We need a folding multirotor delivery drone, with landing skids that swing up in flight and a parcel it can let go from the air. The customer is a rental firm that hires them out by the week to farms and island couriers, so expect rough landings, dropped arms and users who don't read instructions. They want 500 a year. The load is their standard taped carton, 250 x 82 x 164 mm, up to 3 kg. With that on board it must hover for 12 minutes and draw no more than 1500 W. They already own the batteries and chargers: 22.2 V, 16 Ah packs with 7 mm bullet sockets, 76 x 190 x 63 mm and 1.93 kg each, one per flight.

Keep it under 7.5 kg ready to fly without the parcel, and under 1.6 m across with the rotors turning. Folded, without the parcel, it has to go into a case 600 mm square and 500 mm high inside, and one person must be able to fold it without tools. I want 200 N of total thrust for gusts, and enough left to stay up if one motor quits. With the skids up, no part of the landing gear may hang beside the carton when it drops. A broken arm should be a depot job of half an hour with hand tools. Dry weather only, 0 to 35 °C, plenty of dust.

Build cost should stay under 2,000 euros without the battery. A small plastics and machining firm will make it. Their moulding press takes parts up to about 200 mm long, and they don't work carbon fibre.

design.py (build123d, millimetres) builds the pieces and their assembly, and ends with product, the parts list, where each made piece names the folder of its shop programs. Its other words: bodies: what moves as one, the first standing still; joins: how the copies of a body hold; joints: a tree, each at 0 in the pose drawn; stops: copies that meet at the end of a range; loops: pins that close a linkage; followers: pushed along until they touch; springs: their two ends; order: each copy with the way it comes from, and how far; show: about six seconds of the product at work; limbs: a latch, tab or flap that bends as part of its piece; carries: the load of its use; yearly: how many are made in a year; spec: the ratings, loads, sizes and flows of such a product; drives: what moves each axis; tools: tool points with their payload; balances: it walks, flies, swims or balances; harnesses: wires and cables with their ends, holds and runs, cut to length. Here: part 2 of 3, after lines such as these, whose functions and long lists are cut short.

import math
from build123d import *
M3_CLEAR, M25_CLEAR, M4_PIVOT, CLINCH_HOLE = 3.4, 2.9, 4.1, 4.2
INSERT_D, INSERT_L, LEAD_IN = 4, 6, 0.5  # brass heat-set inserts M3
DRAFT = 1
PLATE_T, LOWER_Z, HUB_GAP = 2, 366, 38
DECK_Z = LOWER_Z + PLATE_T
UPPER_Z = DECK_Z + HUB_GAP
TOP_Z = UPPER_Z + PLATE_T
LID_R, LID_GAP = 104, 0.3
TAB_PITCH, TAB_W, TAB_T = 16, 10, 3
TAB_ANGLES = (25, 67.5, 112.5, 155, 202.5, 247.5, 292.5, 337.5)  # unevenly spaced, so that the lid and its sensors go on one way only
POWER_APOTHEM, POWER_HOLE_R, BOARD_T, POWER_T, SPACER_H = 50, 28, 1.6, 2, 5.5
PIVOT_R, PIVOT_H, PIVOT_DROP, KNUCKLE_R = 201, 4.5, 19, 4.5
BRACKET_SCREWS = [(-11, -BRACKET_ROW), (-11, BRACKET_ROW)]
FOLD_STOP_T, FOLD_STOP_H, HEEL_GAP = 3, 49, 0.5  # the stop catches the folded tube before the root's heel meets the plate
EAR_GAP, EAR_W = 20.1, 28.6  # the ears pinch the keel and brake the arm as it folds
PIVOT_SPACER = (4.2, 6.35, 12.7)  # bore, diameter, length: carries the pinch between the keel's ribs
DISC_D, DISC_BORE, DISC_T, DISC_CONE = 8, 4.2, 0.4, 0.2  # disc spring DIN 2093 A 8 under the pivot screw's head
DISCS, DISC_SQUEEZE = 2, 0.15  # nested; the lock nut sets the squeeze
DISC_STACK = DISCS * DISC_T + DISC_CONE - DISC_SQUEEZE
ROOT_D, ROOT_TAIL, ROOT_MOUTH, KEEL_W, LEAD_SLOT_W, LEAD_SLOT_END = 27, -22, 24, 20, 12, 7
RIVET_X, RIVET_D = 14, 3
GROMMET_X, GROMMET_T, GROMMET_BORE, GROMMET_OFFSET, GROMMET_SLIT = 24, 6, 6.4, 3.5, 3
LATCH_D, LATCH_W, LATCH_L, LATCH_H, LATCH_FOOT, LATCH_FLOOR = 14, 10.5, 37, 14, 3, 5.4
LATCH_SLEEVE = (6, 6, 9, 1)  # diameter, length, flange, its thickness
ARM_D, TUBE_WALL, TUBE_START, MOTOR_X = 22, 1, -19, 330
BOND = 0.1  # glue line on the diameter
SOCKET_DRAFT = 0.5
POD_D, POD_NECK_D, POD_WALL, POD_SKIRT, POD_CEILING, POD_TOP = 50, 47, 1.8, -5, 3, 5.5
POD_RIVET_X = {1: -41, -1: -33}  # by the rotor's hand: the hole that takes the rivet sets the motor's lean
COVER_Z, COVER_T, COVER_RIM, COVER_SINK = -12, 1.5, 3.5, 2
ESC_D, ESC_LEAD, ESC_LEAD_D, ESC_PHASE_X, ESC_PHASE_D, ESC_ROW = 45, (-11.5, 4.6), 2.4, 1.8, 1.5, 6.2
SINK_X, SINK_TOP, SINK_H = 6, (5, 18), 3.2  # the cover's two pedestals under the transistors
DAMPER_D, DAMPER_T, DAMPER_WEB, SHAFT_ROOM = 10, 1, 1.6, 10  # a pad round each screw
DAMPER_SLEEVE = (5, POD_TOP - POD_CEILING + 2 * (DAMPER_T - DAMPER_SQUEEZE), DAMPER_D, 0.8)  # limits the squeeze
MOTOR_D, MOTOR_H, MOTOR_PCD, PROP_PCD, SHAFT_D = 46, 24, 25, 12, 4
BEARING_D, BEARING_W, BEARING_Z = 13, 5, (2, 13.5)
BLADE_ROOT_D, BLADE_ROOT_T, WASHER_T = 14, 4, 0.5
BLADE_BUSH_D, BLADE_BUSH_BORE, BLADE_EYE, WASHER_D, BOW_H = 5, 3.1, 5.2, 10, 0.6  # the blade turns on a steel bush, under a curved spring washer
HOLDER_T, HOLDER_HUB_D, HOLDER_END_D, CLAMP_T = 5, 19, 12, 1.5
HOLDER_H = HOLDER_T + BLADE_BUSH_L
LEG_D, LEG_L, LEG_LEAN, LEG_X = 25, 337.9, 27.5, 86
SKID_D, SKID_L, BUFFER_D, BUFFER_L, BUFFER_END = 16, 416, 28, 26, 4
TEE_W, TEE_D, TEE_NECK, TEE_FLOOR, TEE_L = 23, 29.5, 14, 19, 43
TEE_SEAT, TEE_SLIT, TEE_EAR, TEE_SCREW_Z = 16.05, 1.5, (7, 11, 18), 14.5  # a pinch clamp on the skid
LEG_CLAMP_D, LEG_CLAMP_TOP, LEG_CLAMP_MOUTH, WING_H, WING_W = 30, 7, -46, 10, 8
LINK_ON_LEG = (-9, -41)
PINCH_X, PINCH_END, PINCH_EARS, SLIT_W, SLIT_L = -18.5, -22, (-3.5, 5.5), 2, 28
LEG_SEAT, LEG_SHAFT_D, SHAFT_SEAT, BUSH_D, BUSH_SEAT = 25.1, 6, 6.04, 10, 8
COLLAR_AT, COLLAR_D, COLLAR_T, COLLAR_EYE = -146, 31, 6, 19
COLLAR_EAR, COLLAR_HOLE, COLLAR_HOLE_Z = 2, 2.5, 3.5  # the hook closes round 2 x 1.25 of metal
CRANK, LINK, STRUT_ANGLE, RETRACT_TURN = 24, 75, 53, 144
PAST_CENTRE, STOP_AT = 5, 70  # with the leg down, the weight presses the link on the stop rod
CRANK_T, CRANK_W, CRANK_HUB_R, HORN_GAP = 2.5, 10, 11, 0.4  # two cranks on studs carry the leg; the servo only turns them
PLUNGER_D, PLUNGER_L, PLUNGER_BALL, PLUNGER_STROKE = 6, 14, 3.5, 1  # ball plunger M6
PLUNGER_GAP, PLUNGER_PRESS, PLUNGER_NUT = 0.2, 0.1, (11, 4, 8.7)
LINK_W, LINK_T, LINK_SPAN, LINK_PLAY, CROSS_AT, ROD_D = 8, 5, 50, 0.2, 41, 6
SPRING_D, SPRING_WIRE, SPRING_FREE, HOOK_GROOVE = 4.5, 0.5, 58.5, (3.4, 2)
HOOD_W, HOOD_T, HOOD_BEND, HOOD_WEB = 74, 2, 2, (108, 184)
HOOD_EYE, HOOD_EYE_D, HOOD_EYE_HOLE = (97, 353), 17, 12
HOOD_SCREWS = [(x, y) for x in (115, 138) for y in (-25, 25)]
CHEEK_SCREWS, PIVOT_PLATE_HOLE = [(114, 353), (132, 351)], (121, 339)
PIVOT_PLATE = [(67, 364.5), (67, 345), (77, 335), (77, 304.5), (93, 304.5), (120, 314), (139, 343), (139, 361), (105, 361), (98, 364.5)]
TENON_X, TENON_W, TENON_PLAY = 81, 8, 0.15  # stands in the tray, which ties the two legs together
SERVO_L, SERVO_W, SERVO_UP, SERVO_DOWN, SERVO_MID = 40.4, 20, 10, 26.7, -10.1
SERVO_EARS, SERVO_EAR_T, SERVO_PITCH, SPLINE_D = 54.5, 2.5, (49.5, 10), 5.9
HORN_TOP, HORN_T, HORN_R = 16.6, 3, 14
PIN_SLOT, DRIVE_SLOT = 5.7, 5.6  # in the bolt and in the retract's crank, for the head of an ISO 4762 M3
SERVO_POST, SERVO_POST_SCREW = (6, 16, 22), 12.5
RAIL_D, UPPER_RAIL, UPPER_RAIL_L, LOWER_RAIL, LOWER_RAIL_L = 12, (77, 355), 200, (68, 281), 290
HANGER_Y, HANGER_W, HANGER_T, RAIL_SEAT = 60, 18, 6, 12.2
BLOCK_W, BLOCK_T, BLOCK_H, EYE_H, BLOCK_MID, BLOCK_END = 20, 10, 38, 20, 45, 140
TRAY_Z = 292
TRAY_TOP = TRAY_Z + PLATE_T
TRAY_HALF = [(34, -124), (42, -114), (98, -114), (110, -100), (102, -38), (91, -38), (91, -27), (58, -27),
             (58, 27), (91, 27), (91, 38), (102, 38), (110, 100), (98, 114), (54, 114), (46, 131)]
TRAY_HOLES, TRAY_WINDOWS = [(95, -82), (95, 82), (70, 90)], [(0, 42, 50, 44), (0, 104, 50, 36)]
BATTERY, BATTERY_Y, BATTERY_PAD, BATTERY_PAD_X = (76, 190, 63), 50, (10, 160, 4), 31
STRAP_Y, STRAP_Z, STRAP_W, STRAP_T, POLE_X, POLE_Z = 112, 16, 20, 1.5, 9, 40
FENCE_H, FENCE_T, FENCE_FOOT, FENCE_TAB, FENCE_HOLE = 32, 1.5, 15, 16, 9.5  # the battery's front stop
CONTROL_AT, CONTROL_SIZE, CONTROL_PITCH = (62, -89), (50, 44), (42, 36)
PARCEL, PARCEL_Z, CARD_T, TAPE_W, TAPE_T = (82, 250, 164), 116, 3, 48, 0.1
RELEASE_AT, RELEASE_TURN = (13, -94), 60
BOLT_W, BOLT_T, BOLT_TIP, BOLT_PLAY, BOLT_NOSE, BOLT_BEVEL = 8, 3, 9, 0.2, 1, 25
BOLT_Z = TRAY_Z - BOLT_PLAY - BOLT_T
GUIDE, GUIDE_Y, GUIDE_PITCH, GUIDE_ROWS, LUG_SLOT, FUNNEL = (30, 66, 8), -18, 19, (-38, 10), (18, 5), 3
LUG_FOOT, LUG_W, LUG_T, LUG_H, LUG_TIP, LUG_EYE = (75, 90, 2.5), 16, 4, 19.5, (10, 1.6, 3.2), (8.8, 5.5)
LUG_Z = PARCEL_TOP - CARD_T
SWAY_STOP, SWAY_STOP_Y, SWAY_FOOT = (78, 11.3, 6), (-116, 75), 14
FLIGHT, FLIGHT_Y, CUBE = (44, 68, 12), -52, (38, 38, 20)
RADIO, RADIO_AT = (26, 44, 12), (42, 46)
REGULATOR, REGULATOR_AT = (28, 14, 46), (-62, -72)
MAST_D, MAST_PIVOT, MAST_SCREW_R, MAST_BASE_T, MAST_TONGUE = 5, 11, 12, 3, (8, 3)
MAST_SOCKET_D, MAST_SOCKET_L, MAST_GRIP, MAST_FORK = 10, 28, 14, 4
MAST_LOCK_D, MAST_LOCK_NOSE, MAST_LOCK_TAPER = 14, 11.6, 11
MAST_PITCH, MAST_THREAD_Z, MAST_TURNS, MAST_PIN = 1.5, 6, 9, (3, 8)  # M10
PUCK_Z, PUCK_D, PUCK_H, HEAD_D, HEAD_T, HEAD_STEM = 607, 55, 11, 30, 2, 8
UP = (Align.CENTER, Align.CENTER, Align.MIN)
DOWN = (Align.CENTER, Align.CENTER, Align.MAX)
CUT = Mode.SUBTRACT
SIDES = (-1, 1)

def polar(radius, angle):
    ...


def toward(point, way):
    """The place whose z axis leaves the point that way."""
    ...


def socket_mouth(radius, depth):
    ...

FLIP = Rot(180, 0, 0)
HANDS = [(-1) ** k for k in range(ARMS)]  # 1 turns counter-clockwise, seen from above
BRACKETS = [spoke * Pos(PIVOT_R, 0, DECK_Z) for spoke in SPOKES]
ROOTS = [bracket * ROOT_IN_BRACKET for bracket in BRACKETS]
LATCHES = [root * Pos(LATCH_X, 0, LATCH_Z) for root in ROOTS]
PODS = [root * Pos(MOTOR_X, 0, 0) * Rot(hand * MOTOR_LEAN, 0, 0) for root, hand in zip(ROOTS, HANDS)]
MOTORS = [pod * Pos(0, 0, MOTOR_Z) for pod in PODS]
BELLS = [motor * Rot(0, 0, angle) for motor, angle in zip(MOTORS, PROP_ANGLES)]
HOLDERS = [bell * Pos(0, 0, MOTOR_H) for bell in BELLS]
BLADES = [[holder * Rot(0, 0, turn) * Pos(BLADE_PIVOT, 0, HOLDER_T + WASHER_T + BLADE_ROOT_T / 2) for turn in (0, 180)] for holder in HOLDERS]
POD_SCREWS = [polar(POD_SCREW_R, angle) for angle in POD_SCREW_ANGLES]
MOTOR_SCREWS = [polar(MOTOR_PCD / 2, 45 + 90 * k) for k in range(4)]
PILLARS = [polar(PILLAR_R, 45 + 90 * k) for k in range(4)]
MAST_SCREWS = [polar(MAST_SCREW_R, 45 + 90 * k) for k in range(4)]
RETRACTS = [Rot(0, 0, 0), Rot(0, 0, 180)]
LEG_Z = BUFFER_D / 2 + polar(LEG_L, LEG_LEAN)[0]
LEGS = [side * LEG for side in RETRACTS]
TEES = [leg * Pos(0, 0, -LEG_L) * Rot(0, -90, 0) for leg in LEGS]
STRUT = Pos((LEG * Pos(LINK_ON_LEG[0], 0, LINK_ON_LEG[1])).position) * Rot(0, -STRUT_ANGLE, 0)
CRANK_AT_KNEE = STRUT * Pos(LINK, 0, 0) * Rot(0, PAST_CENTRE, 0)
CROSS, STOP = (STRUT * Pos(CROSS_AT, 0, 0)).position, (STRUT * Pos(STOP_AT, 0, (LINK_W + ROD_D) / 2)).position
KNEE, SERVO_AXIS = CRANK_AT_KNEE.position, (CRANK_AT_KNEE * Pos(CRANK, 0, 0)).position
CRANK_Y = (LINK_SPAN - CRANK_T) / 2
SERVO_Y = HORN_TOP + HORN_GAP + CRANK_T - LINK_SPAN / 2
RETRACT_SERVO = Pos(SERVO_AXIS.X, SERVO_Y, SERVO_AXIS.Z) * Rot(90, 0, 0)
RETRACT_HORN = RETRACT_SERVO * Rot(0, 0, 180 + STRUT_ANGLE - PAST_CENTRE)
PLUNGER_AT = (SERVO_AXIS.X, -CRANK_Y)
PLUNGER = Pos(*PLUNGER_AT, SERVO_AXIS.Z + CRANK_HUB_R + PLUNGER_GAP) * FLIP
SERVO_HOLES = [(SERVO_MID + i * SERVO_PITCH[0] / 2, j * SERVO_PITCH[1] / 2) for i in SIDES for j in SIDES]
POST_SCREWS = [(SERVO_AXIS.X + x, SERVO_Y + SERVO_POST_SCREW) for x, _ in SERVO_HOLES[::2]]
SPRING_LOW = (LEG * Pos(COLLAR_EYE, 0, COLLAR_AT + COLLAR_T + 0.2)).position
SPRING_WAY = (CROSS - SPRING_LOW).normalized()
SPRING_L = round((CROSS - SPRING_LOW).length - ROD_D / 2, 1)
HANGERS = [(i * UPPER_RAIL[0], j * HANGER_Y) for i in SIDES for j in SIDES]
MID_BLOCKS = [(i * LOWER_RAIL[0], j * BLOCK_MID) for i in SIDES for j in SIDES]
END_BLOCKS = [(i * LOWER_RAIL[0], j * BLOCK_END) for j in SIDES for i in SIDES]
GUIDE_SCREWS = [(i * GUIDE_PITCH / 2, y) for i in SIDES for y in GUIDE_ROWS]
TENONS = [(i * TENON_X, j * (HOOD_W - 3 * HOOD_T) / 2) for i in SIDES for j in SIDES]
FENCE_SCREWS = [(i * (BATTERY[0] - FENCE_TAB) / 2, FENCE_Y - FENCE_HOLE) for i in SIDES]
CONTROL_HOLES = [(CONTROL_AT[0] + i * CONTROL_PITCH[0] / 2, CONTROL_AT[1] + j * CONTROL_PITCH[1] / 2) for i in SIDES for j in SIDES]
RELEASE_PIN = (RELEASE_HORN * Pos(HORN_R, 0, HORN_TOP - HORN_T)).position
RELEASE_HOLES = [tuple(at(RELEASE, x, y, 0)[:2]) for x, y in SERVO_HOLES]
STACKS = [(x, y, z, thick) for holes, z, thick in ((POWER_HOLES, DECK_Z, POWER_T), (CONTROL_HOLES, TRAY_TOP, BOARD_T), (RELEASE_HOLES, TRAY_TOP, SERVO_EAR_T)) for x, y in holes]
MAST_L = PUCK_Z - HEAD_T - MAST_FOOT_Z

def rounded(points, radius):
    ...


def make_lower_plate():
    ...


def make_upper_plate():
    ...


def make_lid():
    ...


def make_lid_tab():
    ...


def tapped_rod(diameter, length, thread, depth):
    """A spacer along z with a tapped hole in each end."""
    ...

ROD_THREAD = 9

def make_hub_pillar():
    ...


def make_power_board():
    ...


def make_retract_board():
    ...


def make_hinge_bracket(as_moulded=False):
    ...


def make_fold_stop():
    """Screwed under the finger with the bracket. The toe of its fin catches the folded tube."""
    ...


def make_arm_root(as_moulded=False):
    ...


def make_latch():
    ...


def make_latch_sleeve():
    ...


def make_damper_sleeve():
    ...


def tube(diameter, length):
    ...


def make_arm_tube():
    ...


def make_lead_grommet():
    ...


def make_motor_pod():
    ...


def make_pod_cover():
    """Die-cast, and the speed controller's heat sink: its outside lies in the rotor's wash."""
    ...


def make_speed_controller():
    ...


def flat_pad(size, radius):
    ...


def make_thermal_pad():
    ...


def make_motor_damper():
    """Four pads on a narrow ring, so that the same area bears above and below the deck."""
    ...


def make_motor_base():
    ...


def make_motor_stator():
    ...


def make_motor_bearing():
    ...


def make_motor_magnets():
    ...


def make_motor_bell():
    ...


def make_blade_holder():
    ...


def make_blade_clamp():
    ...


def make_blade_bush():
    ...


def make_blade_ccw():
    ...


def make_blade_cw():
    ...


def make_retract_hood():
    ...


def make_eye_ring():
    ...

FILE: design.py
def make_pivot_plate():
    outline, half = rounded(PIVOT_PLATE, 4), TENON_W / 2
    with BuildPart() as plate:
        with BuildSketch():
            add(outline)
            with Locations((TENON_X, TRAY_Z)):
                Polygon((-half, 18), (-half, 0), (1 - half, -2), (half - 1, -2), (half, 0), (half, 4), (half + 10, 18), align=None)
            with Locations((STOP.X, STOP.Z)):
                Circle(4.2)
            for place, diameter in ((UPPER_RAIL, RAIL_D + 1), (HOOD_EYE, HOOD_EYE_HOLE), ((LEG_X, LEG_Z), BUSH_SEAT)):
                with Locations(place):
                    Circle(diameter / 2, mode=CUT)
            with Locations(*CHEEK_SCREWS, PIVOT_PLATE_HOLE, (STOP.X, STOP.Z)):
                Circle(M3_CLEAR / 2, mode=CUT)
        extrude(amount=HOOD_T, dir=(0, 0, 1))
    return plate.part


def make_servo_post():
    wide, deep, high = SERVO_POST
    with BuildPart() as post:
        Box(wide, deep, high, align=(Align.CENTER, Align.MIN, Align.MAX))
        with Locations((0, SERVO_POST_SCREW, 0)):
            Cylinder(1.5, ROD_THREAD, align=DOWN, mode=CUT)
        with Locations(*[(0, 0, SERVO_AXIS.Z - LOWER_Z + HOOD_T + side * SERVO_PITCH[1] / 2) for side in SIDES]):
            Cylinder(1.5, 2 * ROD_THREAD, rotation=(90, 0, 0), mode=CUT)
    return post.part


def bar(length, thick, holes):
    with BuildPart() as link:
        with BuildSketch():
            with Locations((length / 2, 0)):
                SlotCenterToCenter(length, LINK_W)
            for x, diameter in holes:
                with Locations((x, 0)):
                    Circle(diameter / 2, mode=CUT)
        extrude(amount=thick)
    return link.part


LINK_HOLES = [(0, 4.05), (CROSS_AT, 3.2), (LINK, 4.05)]
STUD_D, STUD_L, STUD_PIN = 8, HOOD_W / 2 - HOOD_T - LINK_SPAN / 2 - LINK_PLAY, (4.95, 2.8)
STUD_FLANGE, STUD_THREAD = (16, 2.5), 8.5
IDLER_HOLES = [(0, 3.2), (CRANK, 5)]


def make_link_bar():
    return bar(LINK, LINK_T, LINK_HOLES)


def make_idler_crank():
    """The horn's pin drives it by a radial slot. With the leg down, the plunger's ball lies in the notch of its hub."""
    apex = CRANK_HUB_R + PLUNGER_GAP + PLUNGER_PRESS - PLUNGER_STROKE - (math.sqrt(2) - 1) * PLUNGER_BALL / 2
    with BuildPart() as crank:
        with BuildSketch():
            with Locations((CRANK / 2, 0)):
                SlotCenterToCenter(CRANK, CRANK_W)
            with Locations((CRANK, 0)):
                Circle(CRANK_HUB_R)
                with PolarLocations(apex, 1, 90 - STRUT_ANGLE + PAST_CENTRE):
                    Polygon((0.4, 0.4), (0.4, -0.4), (3, -3), (3, 3), align=None, mode=CUT)
            with Locations((CRANK - HORN_R, 0)):
                SlotCenterToCenter(1.2, DRIVE_SLOT, mode=CUT)
            for x, diameter in IDLER_HOLES:
                with Locations((x, 0)):
                    Circle(diameter / 2, mode=CUT)
        extrude(amount=CRANK_T)
    return crank.part


def make_idler_stud():
    with BuildPart() as stud:
        Cylinder(STUD_FLANGE[0] / 2, STUD_FLANGE[1], align=UP)
        Cylinder(STUD_D / 2, STUD_L, align=UP)
        Cylinder(STUD_PIN[0] / 2, STUD_L + STUD_PIN[1], align=UP)
        chamfer(stud.edges().group_by(Axis.Z)[-1] + stud.edges().group_by(Axis.Z)[0], 0.3)
        Cylinder(2, STUD_THREAD, align=UP, mode=CUT)
    return stud.part


def make_knee_rod():
    return tapped_rod(ROD_D, LINK_SPAN - 2 * CRANK_T, 3, ROD_THREAD)


def make_stop_rod():
    return tapped_rod(ROD_D, HOOD_W - 4 * HOOD_T, 3, ROD_THREAD)


def make_cross_bar():
    rod = tapped_rod(ROD_D, LINK_SPAN + 2 * LINK_PLAY, 3, ROD_THREAD)
    with BuildPart() as cross_bar:
        add(rod)
        Cylinder(ROD_D, HOOK_GROOVE[1], mode=CUT)
        Cylinder(HOOK_GROOVE[0] / 2, HOOK_GROOVE[1])  # the spring's hook lies here
    return cross_bar.part


def clamp_outline():
    """The ring with its two wings for the link and its pinch ears."""
    with BuildSketch() as outline:
        Circle(LEG_CLAMP_D / 2)
        with Locations((LINK_ON_LEG[0], 0)):
            RectangleRounded(WING_W, LINK_SPAN, 1)
        with Locations((PINCH_END / 2, sum(PINCH_EARS) / 2)):
            RectangleRounded(-PINCH_END, PINCH_EARS[1] - PINCH_EARS[0], 1)
        with Locations((LINK_ON_LEG[0] - WING_W / 2 - 5, PINCH_EARS[1] + 10), (LINK_ON_LEG[0] - WING_W / 2 - 5, PINCH_EARS[0] - 10)):
            Rectangle(6, 20, mode=CUT)
        fillet([v for v in outline.vertices() if abs(math.hypot(v.X, v.Y) - LEG_CLAMP_D / 2) < 0.01 and v.X < 0], 1.6)
    return outline.sketch


def make_leg_clamp():
    outline = clamp_outline()
    with BuildPart() as clamp:
        with BuildSketch(Plane.XY.offset(LEG_CLAMP_MOUTH)):
            add(outline)
        extrude(amount=WING_H)
        with Locations((0, 0, LEG_CLAMP_MOUTH)):
            Cylinder(LEG_CLAMP_D / 2, LEG_CLAMP_TOP - LEG_CLAMP_MOUTH, align=UP)
            Cylinder(LEG_SEAT / 2, LEG_CLAMP_TOP - LEG_CLAMP_MOUTH, align=UP, mode=CUT)
            Cone(LEG_SEAT / 2 + LEAD_IN, LEG_SEAT / 2, LEAD_IN, align=UP, mode=CUT)
        with BuildSketch(Plane.YZ):
            with Locations((0, LEG_CLAMP_MOUTH)):
                SlotOverall(2 * SLIT_L, SLIT_W, rotation=90)
        extrude(amount=PINCH_END, mode=CUT)
        Cylinder(SHAFT_SEAT / 2, LINK_SPAN, rotation=(90, 0, 0), mode=CUT)
        with Locations(*[(LINK_ON_LEG[0], side * LINK_SPAN / 2, LINK_ON_LEG[1]) for side in SIDES]):
            Cylinder(1.5, 20, rotation=(90, 0, 0), mode=CUT)
        with Locations(toward((PINCH_X, 0, LINK_ON_LEG[1]), (0, 1, 0))):
            Cylinder(1.5, 8, align=UP, mode=CUT)
            Cylinder(1.6, 8, align=DOWN, mode=CUT)
    return clamp.part


BUSH_L = HOOD_W / 2 - 2 * HOOD_T - LEG_CLAMP_D / 2 - LINK_PLAY


def make_leg_bush():
    with BuildPart() as bush:
        Cylinder(BUSH_D / 2, BUSH_L, align=DOWN)
        Cylinder(BUSH_SEAT / 2 + 0.025, HOOD_T, align=UP)
        chamfer(bush.edges().group_by(Axis.Z)[-1], 0.3)
        Cylinder(LEG_SHAFT_D / 2 + 0.05, 3 * BUSH_L, mode=CUT)
    return bush.part


def make_leg_tube():
    stock = tube(LEG_D, LEG_L - TEE_FLOOR)
    with BuildPart() as leg:
        add(stock)
        Cylinder(LEG_SHAFT_D / 2, 2 * LEG_D, mode=CUT)  # two grooves key it on the leg shaft
    return leg.part


def collar_outline():
    with BuildSketch() as outline:
        Circle(COLLAR_D / 2)
        Rectangle(COLLAR_EYE + COLLAR_HOLE, COLLAR_EAR, align=(Align.MIN, Align.CENTER))
        fillet([v for v in outline.vertices() if 0 < v.X < COLLAR_EYE], 1.5)
        Circle(LEG_D / 2 + BOND, mode=CUT)
    return outline.sketch


def make_spring_collar():
    outline = collar_outline()
    with BuildPart() as collar:
        extrude(outline, amount=COLLAR_T)
        with Locations((COLLAR_EYE, 0, COLLAR_HOLE_Z)):
            Cylinder(COLLAR_HOLE / 2, 2 * COLLAR_EAR, rotation=(90, 0, 0), mode=CUT)  # takes the spring's hook
    return collar.part


def tee_bore():
    seat = (LEG_D + BOND) / 2
    mouth = socket_mouth(seat, TEE_L - TEE_FLOOR)
    with BuildPart() as bore:
        with BuildSketch():
            Polygon((TEE_FLOOR, 0), (TEE_L, 0), (TEE_L, mouth + 0.4), (TEE_L - 0.4, mouth), (TEE_FLOOR, seat), align=None)
        revolve(axis=Axis.X)
        with BuildSketch(Plane.YZ.offset(TEE_FLOOR)):
            RectangleRounded(18, 18, 3)  # cores out the neck
        extrude(amount=SKID_D / 2 + 2 - TEE_FLOOR, taper=DRAFT)
    return bore.part


def make_skid_tee(as_moulded=False):
    bore, cored = tee_bore(), TEE_SEAT / 2 - 0.2
    with BuildPart() as tee:
        with BuildSketch(Plane.XZ):
            Circle(TEE_W / 2)
            Polygon((0, -TEE_W / 2), (TEE_NECK + 3, -TEE_W / 2), (TEE_NECK + 4, 0), (TEE_NECK + 3, TEE_W / 2), (0, TEE_W / 2), align=None)
        extrude(amount=TEE_W / 2, both=True)
        with BuildSketch():
            Polygon((TEE_NECK, 0), (TEE_L, 0), (TEE_L, TEE_D / 2), (TEE_NECK + 2, TEE_D / 2), align=None)
        revolve(axis=Axis.X)
        with BuildSketch(Plane.XY.offset(TEE_EAR[2])):
            RectangleRounded(TEE_EAR[0], TEE_EAR[1], 1)
        extrude(amount=-TEE_EAR[2], taper=-SOCKET_DRAFT)
        with BuildSketch():
            Rectangle(TEE_SLIT, 2 * TEE_W)
        extrude(amount=TEE_EAR[2], taper=-SOCKET_DRAFT, mode=CUT)
        add(bore, mode=CUT)
        with Locations(Rot(90, 0, 0), Rot(-90, 0, 0)):
            Cone(cored, socket_mouth(cored, TEE_W), TEE_W, align=UP, mode=CUT)
            with Locations((0, 0, TEE_W / 2)):
                Cone(TEE_SEAT / 2 - LEAD_IN, TEE_SEAT / 2 + LEAD_IN, 2 * LEAD_IN, align=DOWN, mode=CUT)
        if not as_moulded:
            Cylinder(TEE_SEAT / 2, 2 * TEE_W, rotation=(90, 0, 0), mode=CUT)
            with Locations((0, 0, TEE_SCREW_Z)):
                Cylinder(1.6, TEE_EAR[0] + 1, rotation=(0, 90, 0), mode=CUT)
    return tee.part


def pinned_tube(diameter, length, places, hole):
    """A tube with holes in its upper wall, counted from its middle, for the tips of screws."""
    stock = tube(diameter, length)
    with BuildPart() as rail:
        add(stock)
        with Locations(*[(length / 2 + x, 0, 0) for x in places]):
            Cylinder(hole / 2, diameter, align=UP, mode=CUT)
    return rail.part


TOP_RAIL = (RAIL_D, UPPER_RAIL_L, [-HANGER_Y, HANGER_Y], M3_CLEAR)
LOW_RAIL = (RAIL_D, LOWER_RAIL_L, [-BLOCK_END, -BLOCK_MID, BLOCK_MID, BLOCK_END], M3_CLEAR)


def make_skid_tube():
    return tube(SKID_D, SKID_L)


def make_skid_buffer():
    rim, bore, deep = BUFFER_D / 2, SKID_D / 2 - 0.4, BUFFER_L - BUFFER_END
    with BuildPart() as buffer:
        with BuildSketch() as section:
            Polygon((0, 0), (BUFFER_END, 0), (BUFFER_END, rim - 2.5), (1, rim), (-7, rim), (-8, rim - 1.5), (-10, rim - 1.5), (-11, rim), (3 - deep, rim),
                    (-deep, rim - 2.5), (-deep, bore + 0.8), (0.8 - deep, bore), (0, bore), align=None)
            fillet([v for v in section.vertices() if v.Y > rim - 3], 1)
        revolve(axis=Axis.X)
    return buffer.part


def make_leg_spring():
    with BuildPart() as spring:  # its hooks lie in the collar's eye and the cross bar's groove
        Cylinder(SPRING_D / 2, SPRING_L, align=UP)
        Cylinder(SPRING_D / 2 - SPRING_WIRE, SPRING_L, align=UP, mode=CUT)
    return spring.part


# Rails and tray
def make_upper_rail():
    return pinned_tube(*TOP_RAIL)


def make_lower_rail():
    return pinned_tube(*LOW_RAIL)


def rail_holder(size, drop):
    """A length of flat bar, bored for a rail and tapped from above into the bore."""
    with BuildPart() as holder:
        Box(*size, align=DOWN)
        Cylinder(1.5, drop, align=DOWN, mode=CUT)
        with Locations((0, 0, -drop)):
            Cylinder(RAIL_SEAT / 2, 2 * size[1], rotation=(90, 0, 0), mode=CUT)
        with Locations(toward((0, -size[1] / 2, -drop), (0, 1, 0))):
            Cone(RAIL_SEAT / 2 + LEAD_IN, RAIL_SEAT / 2, LEAD_IN, align=UP, mode=CUT)
    return holder.part


HANGER = ((HANGER_W, HANGER_T, LOWER_Z - TRAY_TOP), LOWER_Z - UPPER_RAIL[1])
BLOCK, EYE = [((BLOCK_W, BLOCK_T, high), TRAY_Z - LOWER_RAIL[1]) for high in (BLOCK_H, EYE_H)]


def make_rail_hanger():
    holder = rail_holder(*HANGER)
    with BuildPart() as hanger:
        add(holder)
        with Locations((0, 0, TRAY_TOP - LOWER_Z)):
            Cylinder(1.5, ROD_THREAD, align=UP, mode=CUT)
    return hanger.part


def make_rail_block():
    return rail_holder(*BLOCK)


def make_rail_eye():
    return rail_holder(*EYE)


def make_rail_tie():
    with BuildPart() as tie:
        with BuildSketch():
            RectangleRounded(2 * LOWER_RAIL[0] + BLOCK_W, BLOCK_T + 2, 2)
            with GridLocations(2 * LOWER_RAIL[0], 0, 2, 1):
                Circle(M3_CLEAR / 2, mode=CUT)
        extrude(amount=PLATE_T)
    return tie.part


def make_tray():
    outline = rounded(TRAY_HALF + [(-x, y) for x, y in TRAY_HALF[::-1]], 4)
    with BuildPart() as tray:
        with BuildSketch():
            add(outline)
            with Locations(*HANGERS, *MID_BLOCKS, *GUIDE_SCREWS, *CONTROL_HOLES, *RELEASE_HOLES, *FENCE_SCREWS):
                Circle(M3_CLEAR / 2, mode=CUT)
            with Locations(*TENONS):
                RectangleRounded(TENON_W + 2 * TENON_PLAY, HOOD_T + 2.6, 1.1, mode=CUT)
            with Locations(*[(side * x, y) for x, y in TRAY_HOLES for side in SIDES]):
                Circle(6, mode=CUT)
            for x, y, wide, long in TRAY_WINDOWS:
                with Locations((x, y)):
                    RectangleRounded(wide, long, 6, mode=CUT)
            with Locations(*[(side * (BATTERY[0] + 3 * STRAP_T) / 2, STRAP_Y) for side in SIDES]):
                SlotOverall(STRAP_W + 4, 3, rotation=90, mode=CUT)
            with Locations((RELEASE_AT[0], RELEASE_AT[1] - SERVO_MID)):
                RectangleRounded(SERVO_W + 1, SERVO_L + 1, 1.5, mode=CUT)
            SlotOverall(*LUG_SLOT, mode=CUT)
        extrude(amount=PLATE_T)
    return tray.part


def make_battery_pad():
    """A hard runner: the pack slides on it, clear of the screw heads."""
    return flat_pad(BATTERY_PAD, 2)


def make_battery_stop():
    """An angle on two tabs. The pack's nose lies against y = 0."""
    with BuildPart() as stop:
        with BuildSketch(Plane.YZ) as section:
            Polygon((0, 0), (0, FENCE_H), (-FENCE_T, FENCE_H), (-FENCE_T, FENCE_T), (-FENCE_FOOT, FENCE_T), (-FENCE_FOOT, 0), align=None)
            fillet(section.vertices().sort_by_distance((-FENCE_T, FENCE_T))[0], FENCE_T)
            fillet(section.vertices().sort_by_distance((0, 0))[0], 2 * FENCE_T)
        extrude(amount=BATTERY[0] / 2, both=True)
        Box(BATTERY[0] - 2 * FENCE_TAB, 2 * FENCE_FOOT, 4 * FENCE_T, align=UP, mode=CUT)
        with Locations(*[(x, -FENCE_HOLE) for x, _ in FENCE_SCREWS]):
            Cylinder(M3_CLEAR / 2, FENCE_T, align=UP, mode=CUT)
    return stop.part


def make_sway_stop():
    """Its two feet stand over the carton's side walls. The back at y = 0 is bonded under the tray."""
    wide, high, thick = SWAY_STOP
    with BuildPart() as stop:
        with BuildSketch() as outline:
            Rectangle(wide, high, align=(Align.CENTER, Align.MAX))
            with Locations((0, -high)):
                RectangleRounded(wide - 2 * SWAY_FOOT, high, 3, mode=CUT)
            fillet(outline.vertices().group_by(Axis.Y)[0], 1)
        extrude(amount=thick)
    return stop.part


# Parcel release
def make_release_guide():
    with BuildPart() as guide:
        with BuildSketch():
            with Locations((0, GUIDE_Y)):
                RectangleRounded(GUIDE[0], GUIDE[1], 2)
            SlotOverall(*LUG_SLOT, mode=CUT)
            with Locations(*GUIDE_SCREWS):
                Circle(1.5, mode=CUT)
        extrude(amount=-GUIDE[2])
        chamfer(guide.faces().sort_by(Axis.Z)[0].inner_wires().sort_by(SortBy.LENGTH)[-1].edges(), FUNNEL)
        Box(BOLT_W + 2 * BOLT_PLAY, 4 * GUIDE[1], BOLT_T + 1.5 * BOLT_PLAY, align=DOWN, mode=CUT)
    return guide.part


def make_release_bolt():
    half, yoke = BOLT_W / 2, RELEASE_PIN.Y
    outline = rounded([(-6, yoke - 5), (6, yoke - 5), (6, yoke + 5), (half, yoke + 9), (half, BOLT_TIP - 4), (half - 2, BOLT_TIP),
                       (2 - half, BOLT_TIP), (-half, BOLT_TIP - 4), (-half, yoke + 9), (-6, yoke + 5)], 2.5)
    with BuildPart() as bolt:
        with BuildSketch():
            add(outline)
            with Locations((0, yoke)):
                SlotCenterToCenter(2.4, PIN_SLOT, mode=CUT)  # the crank pin's head runs here
        extrude(amount=BOLT_T)
        split(bisect_by=Plane((0, BOLT_TIP, BOLT_NOSE), z_dir=(0, *polar(1, 90 - BOLT_BEVEL))), keep=Keep.BOTTOM)  # lifts a lug that hangs low
    return bolt.part


def make_parcel_lug():
    """Its foot is packed under the carton's top flaps and reaches from fold to fold; the tongue stands out through their seam."""
    with BuildPart() as lug:
        with BuildSketch():
            RectangleRounded(LUG_W, LUG_T, 1.5)
        extrude(amount=LUG_H - LUG_TIP[2], taper=SOCKET_DRAFT)
        with BuildSketch(Plane.XY.offset(LUG_H), mode=Mode.PRIVATE) as tip:
            RectangleRounded(LUG_TIP[0], LUG_TIP[1], 0.6)
        loft([lug.faces().sort_by(Axis.Z)[-1], tip.sketch.face()])
        with BuildSketch():
            RectangleRounded(LUG_FOOT[0], LUG_FOOT[1], 8)
        extrude(amount=-LUG_FOOT[2], taper=DRAFT)
        with BuildSketch(Plane.XZ.offset(LUG_T / 2)):
            with Locations((0, BOLT_Z + BOLT_T - LUG_Z)):
                Rectangle(*LUG_EYE, align=(Align.CENTER, Align.MAX))
        extrude(amount=-LUG_T, taper=-SOCKET_DRAFT, mode=CUT)
    return lug.part


FLAP = (PARCEL[0] / 2 - CARD_T, PARCEL[1] - 2 * CARD_T, CARD_T)


def make_parcel():
    with BuildPart() as parcel:  # solid with its goods
        Box(*PARCEL, align=UP)
        with Locations((0, 0, PARCEL[2])):
            Box(2 * FLAP[0], FLAP[1], CARD_T, align=DOWN, mode=CUT)
            Box(2 * FLAP[0], LUG_FOOT[1] + 1, CARD_T + LUG_FOOT[2], align=DOWN, mode=CUT)
    return parcel.part


def make_parcel_flap():
    with BuildPart() as flap:
        Box(*FLAP, align=(Align.MIN, Align.CENTER, Align.MIN))
        Box(LUG_W, LUG_T, CARD_T, align=UP, mode=CUT)
    return flap.part


def make_parcel_tape():
    wide, long, high = PARCEL
    with BuildPart() as tape:
        with Locations((0, 0, high / 2)):
            Box(TAPE_W, long + 2 * TAPE_T, high + 2 * TAPE_T)
            Box(wide + 2 * TAPE_T, long + 2 * TAPE_T, TAPE_W)
            Box(*PARCEL, mode=CUT)
        with Locations((0, 0, high)):
            Box(LUG_W, LUG_T, CARD_T, mode=CUT)
    return tape.part


# Mast
def mast_cross():
    with BuildSketch() as cross:
        for angle in (45, -45):
            SlotCenterToCenter(2 * MAST_SCREW_R, 7, rotation=angle)
        fillet([v for v in cross.vertices() if math.hypot(v.X, v.Y) < MAST_SCREW_R / 2], 4)
    return cross.sketch


def make_mast_foot():
    cross, (wide, thick) = mast_cross(), MAST_TONGUE
    with BuildPart() as foot:
        extrude(cross, amount=MAST_BASE_T)
        with BuildSketch(Plane.XZ) as tongue:  # its square corner is the upright stop
            Rectangle(wide, MAST_PIVOT + MAST_FORK, align=(Align.CENTER, Align.MIN))
            fillet(tongue.vertices().group_by(Axis.Y)[-1].sort_by(Axis.X)[-1], MAST_FORK)
        extrude(amount=thick / 2, both=True)
        with Locations(*MAST_SCREWS):
            Cylinder(1.25, MAST_BASE_T, align=UP, mode=CUT)
        with Locations((0, 0, MAST_PIVOT)):
            Cylinder(MAST_PIN[0] / 2 + 0.05, 2 * thick, rotation=(90, 0, 0), mode=CUT)
    return foot.part


def make_mast_socket():
    with BuildPart() as socket:
        with Locations((0, 0, -MAST_FORK)):
            Cylinder(MAST_SOCKET_D / 2, MAST_SOCKET_L, align=UP)
        chamfer(socket.edges().group_by(Axis.Z)[-1], 1)
        Box(2 * MAST_SOCKET_D, MAST_TONGUE[1] + 0.1, 2 * MAST_FORK, mode=CUT)
        with Locations((0, 0, MAST_SOCKET_L - MAST_FORK)):
            Cylinder((MAST_D + BOND) / 2, MAST_GRIP, align=DOWN, mode=CUT)
        Cylinder(MAST_PIN[0] / 2, 2 * MAST_SOCKET_D, rotation=(90, 0, 0), mode=CUT)
    return socket.part


def make_mast_sleeve():
    """Knurled. It screws down the socket, over the hinge, and seats on the foot."""
    low, top, rim, skirt, thread = MAST_BASE_T - MAST_PIVOT, MAST_SOCKET_L - MAST_FORK, MAST_LOCK_D / 2, MAST_SOCKET_D / 2 + 0.1, MAST_SOCKET_D / 2
    with BuildPart() as sleeve:
        with BuildSketch(Plane.XZ):
            Polygon((skirt + 0.3, low), (rim, low), (rim, top - MAST_LOCK_TAPER), (MAST_LOCK_NOSE / 2, top), (thread, top),
                    (thread, MAST_THREAD_Z), (skirt, MAST_THREAD_Z), (skirt, low + 0.3), align=None)
        revolve(axis=Axis.Z)
    return sleeve.part


def make_mast_rod():
    with BuildPart() as rod:
        Cylinder(MAST_D / 2, MAST_L, align=UP)
    return rod.part


def make_mast_head():
    with BuildPart() as head:
        Cylinder(HEAD_D / 2, HEAD_T, align=DOWN)
        Cylinder(HEAD_STEM / 2, HEAD_T + MAST_GRIP, align=DOWN)
        with Locations((0, 0, -HEAD_T)):
            Cylinder((MAST_D + BOND) / 2, MAST_GRIP, align=DOWN, mode=CUT)
    return head.part


# Bought units
def make_gps_puck():
    with BuildPart() as puck:
        Cylinder(PUCK_D / 2, PUCK_H, align=UP)
        fillet(puck.edges().group_by(Axis.Z)[-1], 6)
        chamfer(puck.edges().group_by(Axis.Z)[0], 1)
        with Locations((0, 0, PUCK_H)):
            Cylinder(5, 0.6, align=DOWN, mode=CUT)  # safety switch, sunk
        with Locations(toward((0, -PUCK_D / 2, 4), (0, -1, 0))):
            Cylinder(3, 10)  # cable boot
    return puck.part


def case(size, radius):
    with BuildPart() as box:
        with BuildSketch():
            RectangleRounded(size[0], size[1], radius)
        extrude(amount=size[2])
        chamfer(box.edges().group_by(Axis.Z)[-1], 0.8)
    return box.part


def make_flight_controller():
    carrier, cube = case(FLIGHT, 3), case(CUBE, 4)
    with BuildPart() as controller:
        add(carrier)
        with Locations((0, (FLIGHT[1] - CUBE[1]) / 2 - 2, FLIGHT[2])):
            add(cube)
    return controller.part


def make_radio():
    return case(RADIO, 2)


def make_regulator():
    box = case(REGULATOR, 2)
    with BuildPart() as regulator:
        add(box)
        with Locations((0, -REGULATOR[1] / 2, REGULATOR[2] / 2)):
            Sphere(3)  # status lamp
    return regulator.part


def make_battery():
    with BuildPart() as battery:
        Box(*BATTERY, align=UP)
        fillet(battery.edges(), 4)
    return battery.part


def strap_loop(high, bulge=0):
    """Square at z = 0, and round at the top where it lies on the pack's edges. It bulges where it passes over the other strap."""
    with BuildPart() as strap:
        with BuildSketch(Plane.XZ) as inside:
            Rectangle(BATTERY[0], high, align=(Align.CENTER, Align.MIN))
            fillet(inside.vertices().group_by(Axis.Y)[-1], 4)
            if bulge:
                half, edge = BATTERY[0] / 2, PLATE_T + BATTERY_PAD[2] + STRAP_Z + STRAP_W / 2
                flank = [(half + bulge, 0), (half + bulge, edge), (half, edge + 6)]
                Polygon(*flank, *[(-x, z) for x, z in flank[::-1]], align=None)
            bore = inside.face()
            offset(amount=STRAP_T)
            add(bore, mode=CUT)
        extrude(amount=STRAP_W / 2, both=True)
    return strap.part


def make_battery_strap():
    """Stays threaded in the tray, and is slipped over the pack's tail."""
    return strap_loop(BATTERY[2] + BATTERY_PAD[2] + PLATE_T, STRAP_T)


def make_long_strap():
    """Draws the pack against its stop, and closes on the pack's tail."""
    return strap_loop(BATTERY[1] + FENCE_T)


def make_servo_case():
    with BuildPart() as servo:
        with BuildSketch(Plane.XY.offset(-SERVO_DOWN)):
            with Locations((SERVO_MID, 0)):
                RectangleRounded(SERVO_L, SERVO_W, 1.5)
        extrude(amount=SERVO_DOWN + SERVO_UP)
        with BuildSketch():
            with Locations((SERVO_MID, 0)):
                RectangleRounded(SERVO_EARS, SERVO_W - 1, 1.5)
            with Locations(*SERVO_HOLES):
                Circle(M3_CLEAR / 2, mode=CUT)  # the bore of its eyelets
        extrude(amount=SERVO_EAR_T)
        with Locations((0, 0, SERVO_UP)):
            Cylinder(6.5, 1.6, align=UP)
            Cylinder(SPLINE_D / 2 + 0.05, 12, mode=CUT)
    return servo.part


def make_servo_horn():
    with BuildPart() as horn:
        with BuildSketch(Plane.XY.offset(HORN_TOP - HORN_T)):
            with Locations((HORN_R / 2, 0)):
                SlotCenterToCenter(HORN_R, LINK_W)
            with Locations((HORN_R, 0)):
                Circle(1.5, mode=CUT)
        extrude(amount=HORN_T)
        with Locations((0, 0, HORN_TOP)):
            Cylinder(4.5, 4.6, align=DOWN)
            Cylinder(SPLINE_D / 2, 12.5, align=DOWN)
        with BuildSketch(Plane.XY.offset(HORN_TOP)):
            RegularPolygon(1, 6, major_radius=False)  # socket of its countersunk screw
        extrude(amount=-1, mode=CUT)
    return horn.part

def make_plunger_body():
    with BuildPart() as body:
        Cylinder(PLUNGER_D / 2, PLUNGER_L, align=DOWN)
        chamfer(body.edges().filter_by(GeomType.CIRCLE), 0.5)
        Cylinder(PLUNGER_BALL / 2 - 0.06, 1, mode=CUT)  # the rolled lip keeps the ball
        with Locations((0, 0, -0.2)):
            Cylinder(PLUNGER_BALL / 2 + 0.05, 0.6 * PLUNGER_L, align=DOWN, mode=CUT)  # room for the spring
        with Locations((0, 0, -PLUNGER_L)):
            Box(2 * PLUNGER_D, 1, 1.2, align=UP, mode=CUT)
    return body.part


def make_plunger_ball():
    with BuildPart() as ball:
        with Locations((0, 0, PLUNGER_STROKE - PLUNGER_BALL / 2)):
            Sphere(PLUNGER_BALL / 2)
    return ball.part


# Standard parts
def make_cap_screw(d, length):
    head, key = {2.5: (4.5, 2), 3: (5.5, 2.5), 4: (7, 3)}[d]
    with BuildPart() as screw:
        Cylinder(head / 2, d, align=UP)
        chamfer(screw.edges().group_by(Axis.Z)[-1], d / 10)
        Cylinder(d / 2, length, align=DOWN)
        with BuildSketch(Plane.XY.offset(d)):
            RegularPolygon(key / 2, 6, major_radius=False)
        extrude(amount=-0.55 * d, mode=CUT)
    return screw.part


def make_button_screw(d, length):
    head, high, key = {2.5: (4.7, 1.4, 1.5), 3: (5.7, 1.65, 2), 4: (7.6, 2.2, 2.5)}[d]
    with BuildPart() as screw:
        with BuildSketch(Plane.XZ):
            Polygon((0, -length), (d / 2, -length), (d / 2, 0), (head / 2, 0), (head / 2, 0.25), (0.4 * head, 0.6 * high), (0.22 * head, high), (0, high), align=None)
        revolve(axis=Axis.Z)
        with BuildSketch(Plane.XY.offset(high)):
            RegularPolygon(key / 2, 6, major_radius=False)
        extrude(amount=-1, mode=CUT)
    return screw.part


def make_cover_screw():
    with BuildPart() as screw:
        with BuildSketch(Plane.XZ):
            Polygon((0, -9.5), (0.2, -9.5), (1.1, -7.7), (1.1, 0), (2.1, 0), (2.1, 1.1), (1.4, 1.8), (0, 1.8), align=None)
        revolve(axis=Axis.Z)
        with Locations((0, 0, 1.8)), PolarLocations(0, 2, angular_range=180):
            Box(2.2, 0.5, 2, mode=CUT)
    return screw.part


SHOULDER_L = 6


def make_shoulder_screw():
    with BuildPart() as screw:
        with BuildSketch(Plane.XZ):
            Polygon((0, -7), (1.5, -7), (1.5, -1.5), (1.1, -1.5), (1.1, 0), (2, 0), (2, SHOULDER_L), (3.5, SHOULDER_L), (3.5, SHOULDER_L + 2.7), (3.2, SHOULDER_L + 3), (0, SHOULDER_L + 3), align=None)
        revolve(axis=Axis.Z)
        with BuildSketch(Plane.XY.offset(SHOULDER_L + 3)):
            RegularPolygon(1, 6, major_radius=False)
        extrude(amount=-1.5, mode=CUT)
    return screw.part


def make_lock_nut(d):
    flats, body, high = {3: (5.5, 2.4, 4), 4: (7, 3.2, 5)}[d]
    with BuildPart() as nut:
        with BuildSketch():
            RegularPolygon(flats / 2, 6, major_radius=False)
        extrude(amount=body)
        Cylinder(0.44 * flats, high, align=UP)
        Cylinder(d / 2, high, align=UP, mode=CUT)
    return nut.part


def make_clinch_nut(d, outside, high, shank):
    with BuildPart() as nut:
        Cylinder(outside / 2, high, align=UP)
        Cylinder(shank / 2, 0.9, align=DOWN)
        Cylinder(d / 2, 3 * high, mode=CUT)
    return nut.part


def make_pin(diameter, length):
    with BuildPart() as pin:
        Cylinder(diameter / 2, length, align=UP)
        chamfer(pin.edges().filter_by(GeomType.CIRCLE), diameter / 10)
    return pin.part


def make_ring(bore, outside, thick, align=UP):
    with BuildPart() as ring:
        Cylinder(outside / 2, thick, align=align)
        Cylinder(bore / 2, thick, align=align, mode=CUT)
    return ring.part


def make_disc_spring():
    with BuildPart() as disc:
        with BuildSketch(Plane.XZ):
            Polygon((DISC_D / 2, 0), (DISC_D / 2, DISC_T), (DISC_BORE / 2, DISC_CONE + DISC_T), (DISC_BORE / 2, DISC_CONE), align=None)
        revolve(axis=Axis.Z)
    return disc.part


BLIND_RIVET_D = 3  # body diameter
BLIND_RIVET_GRIP = 3.7  # root and tube
BLIND_RIVET_HEAD = 6.3  # head diameter
BLIND_RIVET_RIM = 0.45  # thickness of the head's rim, over the sheet
BLIND_RIVET_CROWN = 1.3  # height of the head over the sheet
BLIND_RIVET_SINK = 0.0  # depth of the 120 degree countersink, 0 for a dome head
BLIND_RIVET_BULB = 4.3  # diameter of the set blind end
BLIND_RIVET_MANDREL = 2  # mandrel diameter


def make_blind_rivet_body():
    bore, back = BLIND_RIVET_MANDREL / 2, -BLIND_RIVET_GRIP
    with BuildPart() as body:
        with BuildSketch(Plane.XZ):
            with BuildLine():
                Polyline((BLIND_RIVET_HEAD / 2, BLIND_RIVET_RIM), (BLIND_RIVET_HEAD / 2, 0), (BLIND_RIVET_D / 2, -BLIND_RIVET_SINK), (BLIND_RIVET_D / 2, back))
                Spline((BLIND_RIVET_D / 2, back), (BLIND_RIVET_BULB / 2, back - 0.4 * BLIND_RIVET_D), (0.54 * BLIND_RIVET_D, back - BLIND_RIVET_D), tangents=((1, 0), (-0.2, -1)))  # swollen by the mandrel
                Polyline((0.54 * BLIND_RIVET_D, back - BLIND_RIVET_D), (bore, back - BLIND_RIVET_D), (bore, BLIND_RIVET_CROWN))
                ThreePointArc((bore, BLIND_RIVET_CROWN), (0.32 * BLIND_RIVET_HEAD, BLIND_RIVET_RIM + 0.72 * (BLIND_RIVET_CROWN - BLIND_RIVET_RIM)), (BLIND_RIVET_HEAD / 2, BLIND_RIVET_RIM))
            make_face()
        revolve(axis=Axis.Z)
    return body.part


def make_rail_plug():
    with BuildPart() as plug:
        Cylinder(RAIL_D / 2, 3, align=UP)
        fillet(plug.edges().group_by(Axis.Z)[-1], 2)
        Cylinder(RAIL_D / 2 - TUBE_WALL + 0.3, 3, align=DOWN)
        chamfer(plug.edges().group_by(Axis.Z)[0], 0.5)
    return plug.part


if __name__ == "__main__":
    bracket, root, latch, arm_tube, pod, cover = make_hinge_bracket(), make_arm_root(), make_latch(), make_arm_tube(), make_motor_pod(), make_pod_cover()
    esc, thermal_pad, damper = make_speed_controller(), make_thermal_pad(), make_motor_damper()
    base, stator, bearing, magnets, bell = make_motor_base(), make_motor_stator(), make_motor_bearing(), make_motor_magnets(), make_motor_bell()
    holder, blade_clamp, blade_ccw, blade_cw = make_blade_holder(), make_blade_clamp(), make_blade_ccw(), make_blade_cw()
    hood, pivot_plate, servo_post, servo, horn = make_retract_hood(), make_pivot_plate(), make_servo_post(), make_servo_case(), make_servo_horn()
    link_bar, idler, stud, knee_rod, cross_bar = make_link_bar(), make_idler_crank(), make_idler_stud(), make_knee_rod(), make_cross_bar()
    leg_clamp, bush, leg_tube, collar, spring = make_leg_clamp(), make_leg_bush(), make_leg_tube(), make_spring_collar(), make_leg_spring()
    tee, skid, buffer, tab, pillar = make_skid_tee(), make_skid_tube(), make_skid_buffer(), make_lid_tab(), make_hub_pillar()
    upper_rail, lower_rail, hanger, block, rail_tie, plug = make_upper_rail(), make_lower_rail(), make_rail_hanger(), make_rail_block(), make_rail_tie(), make_rail_plug()
    battery_pad, sway_stop, flap, radio = make_battery_pad(), make_sway_stop(), make_parcel_flap(), make_radio()
    cap4, cap8, pivot_screw, stud_screw = make_cap_screw(3, 4), make_cap_screw(3, 8), make_cap_screw(4, 35), make_button_screw(4, 8)
    button6, button8, button10, button12, button14, button16 = [make_button_screw(3, length) for length in range(6, 18, 2)]
    small5, small8, cover_screw, shoulder, rivet = make_button_screw(2.5, 5), make_button_screw(2.5, 8), make_cover_screw(), make_shoulder_screw(), make_blind_rivet_body()
    nut3, nut4, spacer, circlip, insert = make_lock_nut(3), make_lock_nut(4), make_ring(3.2, 6, SPACER_H), make_ring(3.2, 7, 0.6), make_ring(3, INSERT_D, INSERT_L, DOWN)
    washer, bow, wave = make_ring(BLADE_EYE, WASHER_D, WASHER_T), make_ring(BLADE_EYE, WASHER_D, BOW_H), make_ring(6.2, 9, LATCH_SLEEVE[1] - LATCH_FLOOR)
    blade_bush, plunger, ball, plunger_nut = make_blade_bush(), make_plunger_body(), make_plunger_ball(), make_clinch_nut(PLUNGER_D, *PLUNGER_NUT)
    clinch_nut, eye, grommet = make_clinch_nut(3, 6.3, 1.5, CLINCH_HOLE), make_rail_eye(), make_lead_grommet()
    latch_sleeve, damper_sleeve, stop_rod, eye_ring = make_latch_sleeve(), make_damper_sleeve(), make_stop_rod(), make_eye_ring()
    pivot_spacer, disc_spring = make_ring(*PIVOT_SPACER), make_disc_spring()
    leg_shaft, fold_stop = make_pin(LEG_SHAFT_D, HOOD_W - 2 * HOOD_T), make_fold_stop()
    tee_ear = socket_mouth(TEE_EAR[0] / 2, TEE_EAR[2] - TEE_SCREW_Z)
    outward = {side: Rot(-90 * side, 0, 0) for side in SIDES}  # turns z to that side of y
    lengthwise = Rot(0, 0, 90)

    assembly = Compound(children=[
        Pos(0, 0, LOWER_Z) * make_lower_plate(),  # Lower plate-1
        Pos(0, 0, UPPER_Z) * make_upper_plate(),  # Upper plate-1
        Pos(0, 0, UPPER_Z) * make_lid(),  # Lid-1
        *[Rot(0, 0, a) * Pos(LID_R, 0, UPPER_Z - TAB_T) * tab for a in TAB_ANGLES],  # Lid tab
        *[Pos(*polar(LID_R - s * TAB_PITCH / 2, a), TOP_Z) * button6 for s in SIDES for a in TAB_ANGLES],  # Lid screw
        *[Pos(x, y, DECK_Z + HUB_GAP / 2) * pillar for x, y in PILLARS],  # Hub pillar
        *[Pos(x, y, z) * turn * small8 for z, turn in ((LOWER_Z, FLIP), (TOP_Z, Pos())) for x, y in PILLARS],  # Pillar screw
        Pos(0, 0, DECK_Z + SPACER_H) * make_power_board(),  # Power board-1
        Pos(*CONTROL_AT, TRAY_TOP + SPACER_H) * make_retract_board(),  # Retract board-1
        *[Pos(x, y, z) * spacer for x, y, z, _ in STACKS],  # Spacer
        *[Pos(x, y, z - PLATE_T) * FLIP * button14 for x, y, z, _ in STACKS],  # Spacer screw
        *[Pos(x, y, z + SPACER_H + t) * nut3 for x, y, z, t in STACKS],  # Spacer nut
        *[f * bracket for f in BRACKETS],  # Hinge bracket
        *[f * Pos(x, y) * end * insert for end in (FLIP, Pos(0, 0, HUB_GAP)) for f in BRACKETS for x, y in BRACKET_SCREWS],  # Bracket insert
        *[f * Pos(0, 0, -PLATE_T) * fold_stop for f in BRACKETS],  # Fold stop
        *[f * Pos(x, y, -PLATE_T - FOLD_STOP_T) * FLIP * button10 for f in BRACKETS for x, y in BRACKET_SCREWS],  # Lower screw
        *[f * Pos(x, y, HUB_GAP + PLATE_T) * cap8 for f in BRACKETS for x, y in BRACKET_SCREWS],  # Upper screw
        *[f * Pos(0, -PIVOT_SPACER[2] / 2, PIVOT_H) * outward[1] * pivot_spacer for f in BRACKETS],  # Pivot spacer
        *[f * Pos(0, -EAR_W / 2 - k * DISC_T, PIVOT_H) * outward[-1] * disc_spring for f in BRACKETS for k in range(DISCS)],  # Pivot disc spring
        *[f * Pos(0, -EAR_W / 2 - DISC_STACK, PIVOT_H) * outward[-1] * pivot_screw for f in BRACKETS],  # Pivot screw
        *[f * Pos(0, EAR_W / 2, PIVOT_H) * outward[1] * Rot(0, 0, 30) * nut4 for f in BRACKETS],  # Pivot nut
        *[f * root for f in ROOTS],  # Arm root
        *[f * Pos(TUBE_START, 0, 0) * arm_tube for f in ROOTS],  # Arm tube
        *[f * Pos(GROMMET_X, 0, 0) * Rot(0, 90, 0) * grommet for f in ROOTS],  # Lead grommet
        *[f * Pos(RIVET_X, s * ROOT_D / 2, 0) * outward[s] * rivet for f in ROOTS for s in SIDES],  # Root rivet
        *[f * insert for f in LATCHES],  # Root insert
        *[f * latch for f in LATCHES],  # Latch
        *[f * Pos(0, 0, LATCH_FLOOR) * wave for f in LATCHES],  # Latch washer
        *[f * Pos(0, 0, LATCH_SLEEVE[1]) * latch_sleeve for f in LATCHES],  # Latch sleeve
        *[f * Pos(0, 0, LATCH_SLEEVE[1] + LATCH_SLEEVE[3]) * button14 for f in LATCHES],  # Latch screw
        *[f * pod for f in PODS],  # Motor pod
        *[f * Pos(POD_RIVET_X[hand], 0, ROOT_D / 2) * rivet for f, hand in zip(PODS, HANDS)],  # Pod rivet
        *[f * Pos(0, 0, COVER_Z) * cover for f in PODS],  # Pod cover
        *[f * Pos(x, y, COVER_Z + COVER_SINK) * FLIP * cover_screw for f in PODS for x, y in POD_SCREWS],  # Cover screw
        *[f * Pos(0, 0, POD_SKIRT - BOARD_T) * esc for f in PODS],  # Speed controller
        *[f * Pos(ESC_PHASE_X + s * SINK_X, 0, COVER_Z + COVER_T + SINK_H) * thermal_pad for f in PODS for s in SIDES],  # Thermal pad
        *[f * Pos(0, 0, z) * damper for f in PODS for z in (POD_TOP, POD_CEILING - DAMPER_T)],  # Motor damper
        *[f * Pos(x, y, -DAMPER_SLEEVE[1]) * FLIP * damper_sleeve for f in MOTORS for x, y in MOTOR_SCREWS],  # Damper sleeve
        *[f * Pos(x, y, -DAMPER_SLEEVE[1] - DAMPER_SLEEVE[3]) * FLIP * button8 for f in MOTORS for x, y in MOTOR_SCREWS],  # Motor screw
        *[f * base for f in MOTORS],  # Motor base
        *[f * stator for f in MOTORS],  # Motor stator
        *[f * Pos(0, 0, z) * bearing for f in MOTORS for z in BEARING_Z],  # Motor bearing
        *[f * bell for f in BELLS],  # Motor bell
        *[f * magnets for f in BELLS],  # Motor magnets
        *[f * Pos(0, 0, BEARING_Z[0] - 0.6) * circlip for f in BELLS],  # Motor circlip
        *[f * holder for f in HOLDERS],  # Blade holder
        *[f * Pos(0, 0, HOLDER_H) * blade_clamp for f in HOLDERS],  # Blade clamp
        *[f * Pos(0, s * PROP_PCD / 2, HOLDER_H + CLAMP_T) * button16 for f in HOLDERS for s in SIDES],  # Holder screw
        *[f * blade_ccw for pair in BLADES[::2] for f in pair],  # Blade CCW
        *[f * blade_cw for pair in BLADES[1::2] for f in pair],  # Blade CW
        *[f * turn * Pos(0, 0, BLADE_ROOT_T / 2) * washer for pair in BLADES for turn in (FLIP, Pos()) for f in pair],  # Blade washer
        *[f * Pos(0, 0, -BLADE_ROOT_T / 2 - WASHER_T) * blade_bush for pair in BLADES for f in pair],  # Blade bush
        *[f * Pos(0, 0, BLADE_ROOT_T / 2 + WASHER_T) * bow for pair in BLADES for f in pair],  # Blade spring washer
        *[f * Pos(0, 0, BLADE_ROOT_T / 2 + WASHER_T + BOW_H + CLAMP_T) * button12 for pair in BLADES for f in pair],  # Blade screw
        *[f * hood for f in RETRACTS],  # Retract hood
        *[f * Pos(x, y, DECK_Z) * button6 for f in RETRACTS for x, y in HOOD_SCREWS],  # Hood screw
        *[f * Pos(x, y, LOWER_Z - HOOD_T) * FLIP * clinch_nut for f in RETRACTS for x, y in HOOD_SCREWS],  # Hood nut
        *[f * Pos(*PLUNGER_AT, LOWER_Z) * plunger_nut for f in RETRACTS],  # Plunger nut
        *[f * PLUNGER * plunger for f in RETRACTS],  # Plunger body
        *[f * PLUNGER * Pos(0, 0, -PLUNGER_PRESS) * ball for f in RETRACTS],  # Plunger ball
        *[f * Pos(0, s * (HOOD_W - 3 * HOOD_T) / 2 + HOOD_T / 2, 0) * outward[-1] * pivot_plate for f in RETRACTS for s in SIDES],  # Pivot plate
        *[f * Pos(x, s * HOOD_W / 2, z) * outward[s] * button10 for f in RETRACTS for s in SIDES for x, z in CHEEK_SCREWS],  # Cheek screw
        *[f * Pos(x, s * (HOOD_W / 2 - 2 * HOOD_T), z) * outward[-s] * nut3 for f in RETRACTS for s in SIDES for x, z in CHEEK_SCREWS],  # Cheek nut
        *[f * Pos(HOOD_EYE[0], s * HOOD_W / 2, HOOD_EYE[1]) * outward[s] * eye_ring for f in RETRACTS for s in SIDES],  # Eye ring
        *[f * Pos(STOP) * outward[1] * stop_rod for f in RETRACTS],  # Stop rod
        *[f * Pos(STOP) * outward[s] * Pos(0, 0, HOOD_W / 2 - HOOD_T) * button8 for f in RETRACTS for s in SIDES],  # Stop screw
        *[f * Pos(x, SERVO_Y, LOWER_Z - HOOD_T) * servo_post for f in RETRACTS for x, _ in POST_SCREWS],  # Servo post
        *[f * Pos(x, y, LOWER_Z) * button8 for f in RETRACTS for x, y in POST_SCREWS],  # Post screw
        *[f * RETRACT_SERVO * servo for f in RETRACTS],  # Retract servo
        *[f * RETRACT_HORN * horn for f in RETRACTS],  # Retract horn
        *[f * RETRACT_HORN * Pos(HORN_R, 0, HORN_TOP) * cap4 for f in RETRACTS],  # Drive pin
        *[f * RETRACT_SERVO * Pos(x, y, SERVO_EAR_T) * cap8 for f in RETRACTS for x, y in SERVO_HOLES],  # Servo screw
        *[f * CRANK_AT_KNEE * Pos(0, s * CRANK_Y + CRANK_T / 2, 0) * outward[-1] * idler for f in RETRACTS for s in SIDES],  # Idler crank
        *[f * Pos(SERVO_AXIS) * Pos(0, s * (HOOD_W / 2 - HOOD_T), 0) * outward[-s] * stud for f in RETRACTS for s in SIDES],  # Idler stud
        *[f * Pos(SERVO_AXIS) * Pos(0, s * HOOD_W / 2, 0) * outward[s] * stud_screw for f in RETRACTS for s in SIDES],  # Stud screw
        *[f * Pos(KNEE) * outward[1] * knee_rod for f in RETRACTS],  # Knee rod
        *[f * Pos(CROSS) * outward[1] * cross_bar for f in RETRACTS],  # Cross bar
        *[f * STRUT * outward[s] * Pos(0, 0, LINK_SPAN / 2 + LINK_PLAY) * link_bar for f in RETRACTS for s in SIDES],  # Link bar
        *[f * STRUT * outward[s] * Pos(CROSS_AT, 0, LINK_SPAN / 2 + LINK_PLAY + LINK_T) * button10 for f in RETRACTS for s in SIDES],  # Cross screw
        *[f * STRUT * outward[s] * Pos(LINK, 0, LINK_SPAN / 2) * shoulder for f in RETRACTS for s in SIDES],  # Knee screw
        *[f * STRUT * outward[s] * Pos(0, 0, LINK_SPAN / 2) * shoulder for f in RETRACTS for s in SIDES],  # Link screw
        *[f * leg_clamp for f in LEGS],  # Leg clamp
        *[f * Pos(PINCH_X, PINCH_EARS[0], LINK_ON_LEG[1]) * outward[-1] * cap8 for f in LEGS],  # Pinch screw
        *[f * Pos(0, HOOD_T - HOOD_W / 2, 0) * outward[1] * leg_shaft for f in LEGS],  # Leg shaft
        *[f * outward[s] * Pos(0, 0, HOOD_W / 2 - 2 * HOOD_T) * bush for f in LEGS for s in SIDES],  # Leg bush
        *[f * Rot(0, 90, 0) * Rot(90, 0, 0) * leg_tube for f in LEGS],  # Leg tube
        *[f * Pos(0, 0, COLLAR_AT) * collar for f in LEGS],  # Spring collar
        *[f * toward(SPRING_LOW, SPRING_WAY) * spring for f in RETRACTS],  # Leg spring
        *[f * tee for f in TEES],  # Skid tee
        *[f * Pos(-tee_ear, 0, TEE_SCREW_Z) * Rot(0, -90, 0) * button12 for f in TEES],  # Tee screw
        *[f * Pos(tee_ear, 0, TEE_SCREW_Z) * Rot(0, 90, 0) * Rot(0, 0, 30) * nut3 for f in TEES],  # Tee nut
        *[f * Pos(0, -SKID_L / 2, 0) * lengthwise * skid for f in TEES],  # Skid tube
        *[f * Rot(0, 0, 90 * s) * Pos(SKID_L / 2, 0, 0) * buffer for f in TEES for s in SIDES],  # Skid buffer
        *[Pos(x, y, LOWER_Z) * hanger for x, y in HANGERS],  # Rail hanger
        *[Pos(x, y, DECK_Z) * button10 for x, y in HANGERS],  # Hanger screw
        *[Pos(s * UPPER_RAIL[0], -UPPER_RAIL_L / 2, UPPER_RAIL[1]) * lengthwise * upper_rail for s in SIDES],  # Upper rail
        Pos(0, 0, TRAY_Z) * make_tray(),  # Tray-1
        *[Pos(x, y, TRAY_Z) * FLIP * button8 for x, y in HANGERS],  # Tray screw
        *[Pos(x, y, TRAY_Z) * block for x, y in MID_BLOCKS + END_BLOCKS if y < 0],  # Rail block
        *[Pos(x, y, TRAY_Z) * eye for x, y in MID_BLOCKS + END_BLOCKS if y > 0],  # Rail eye
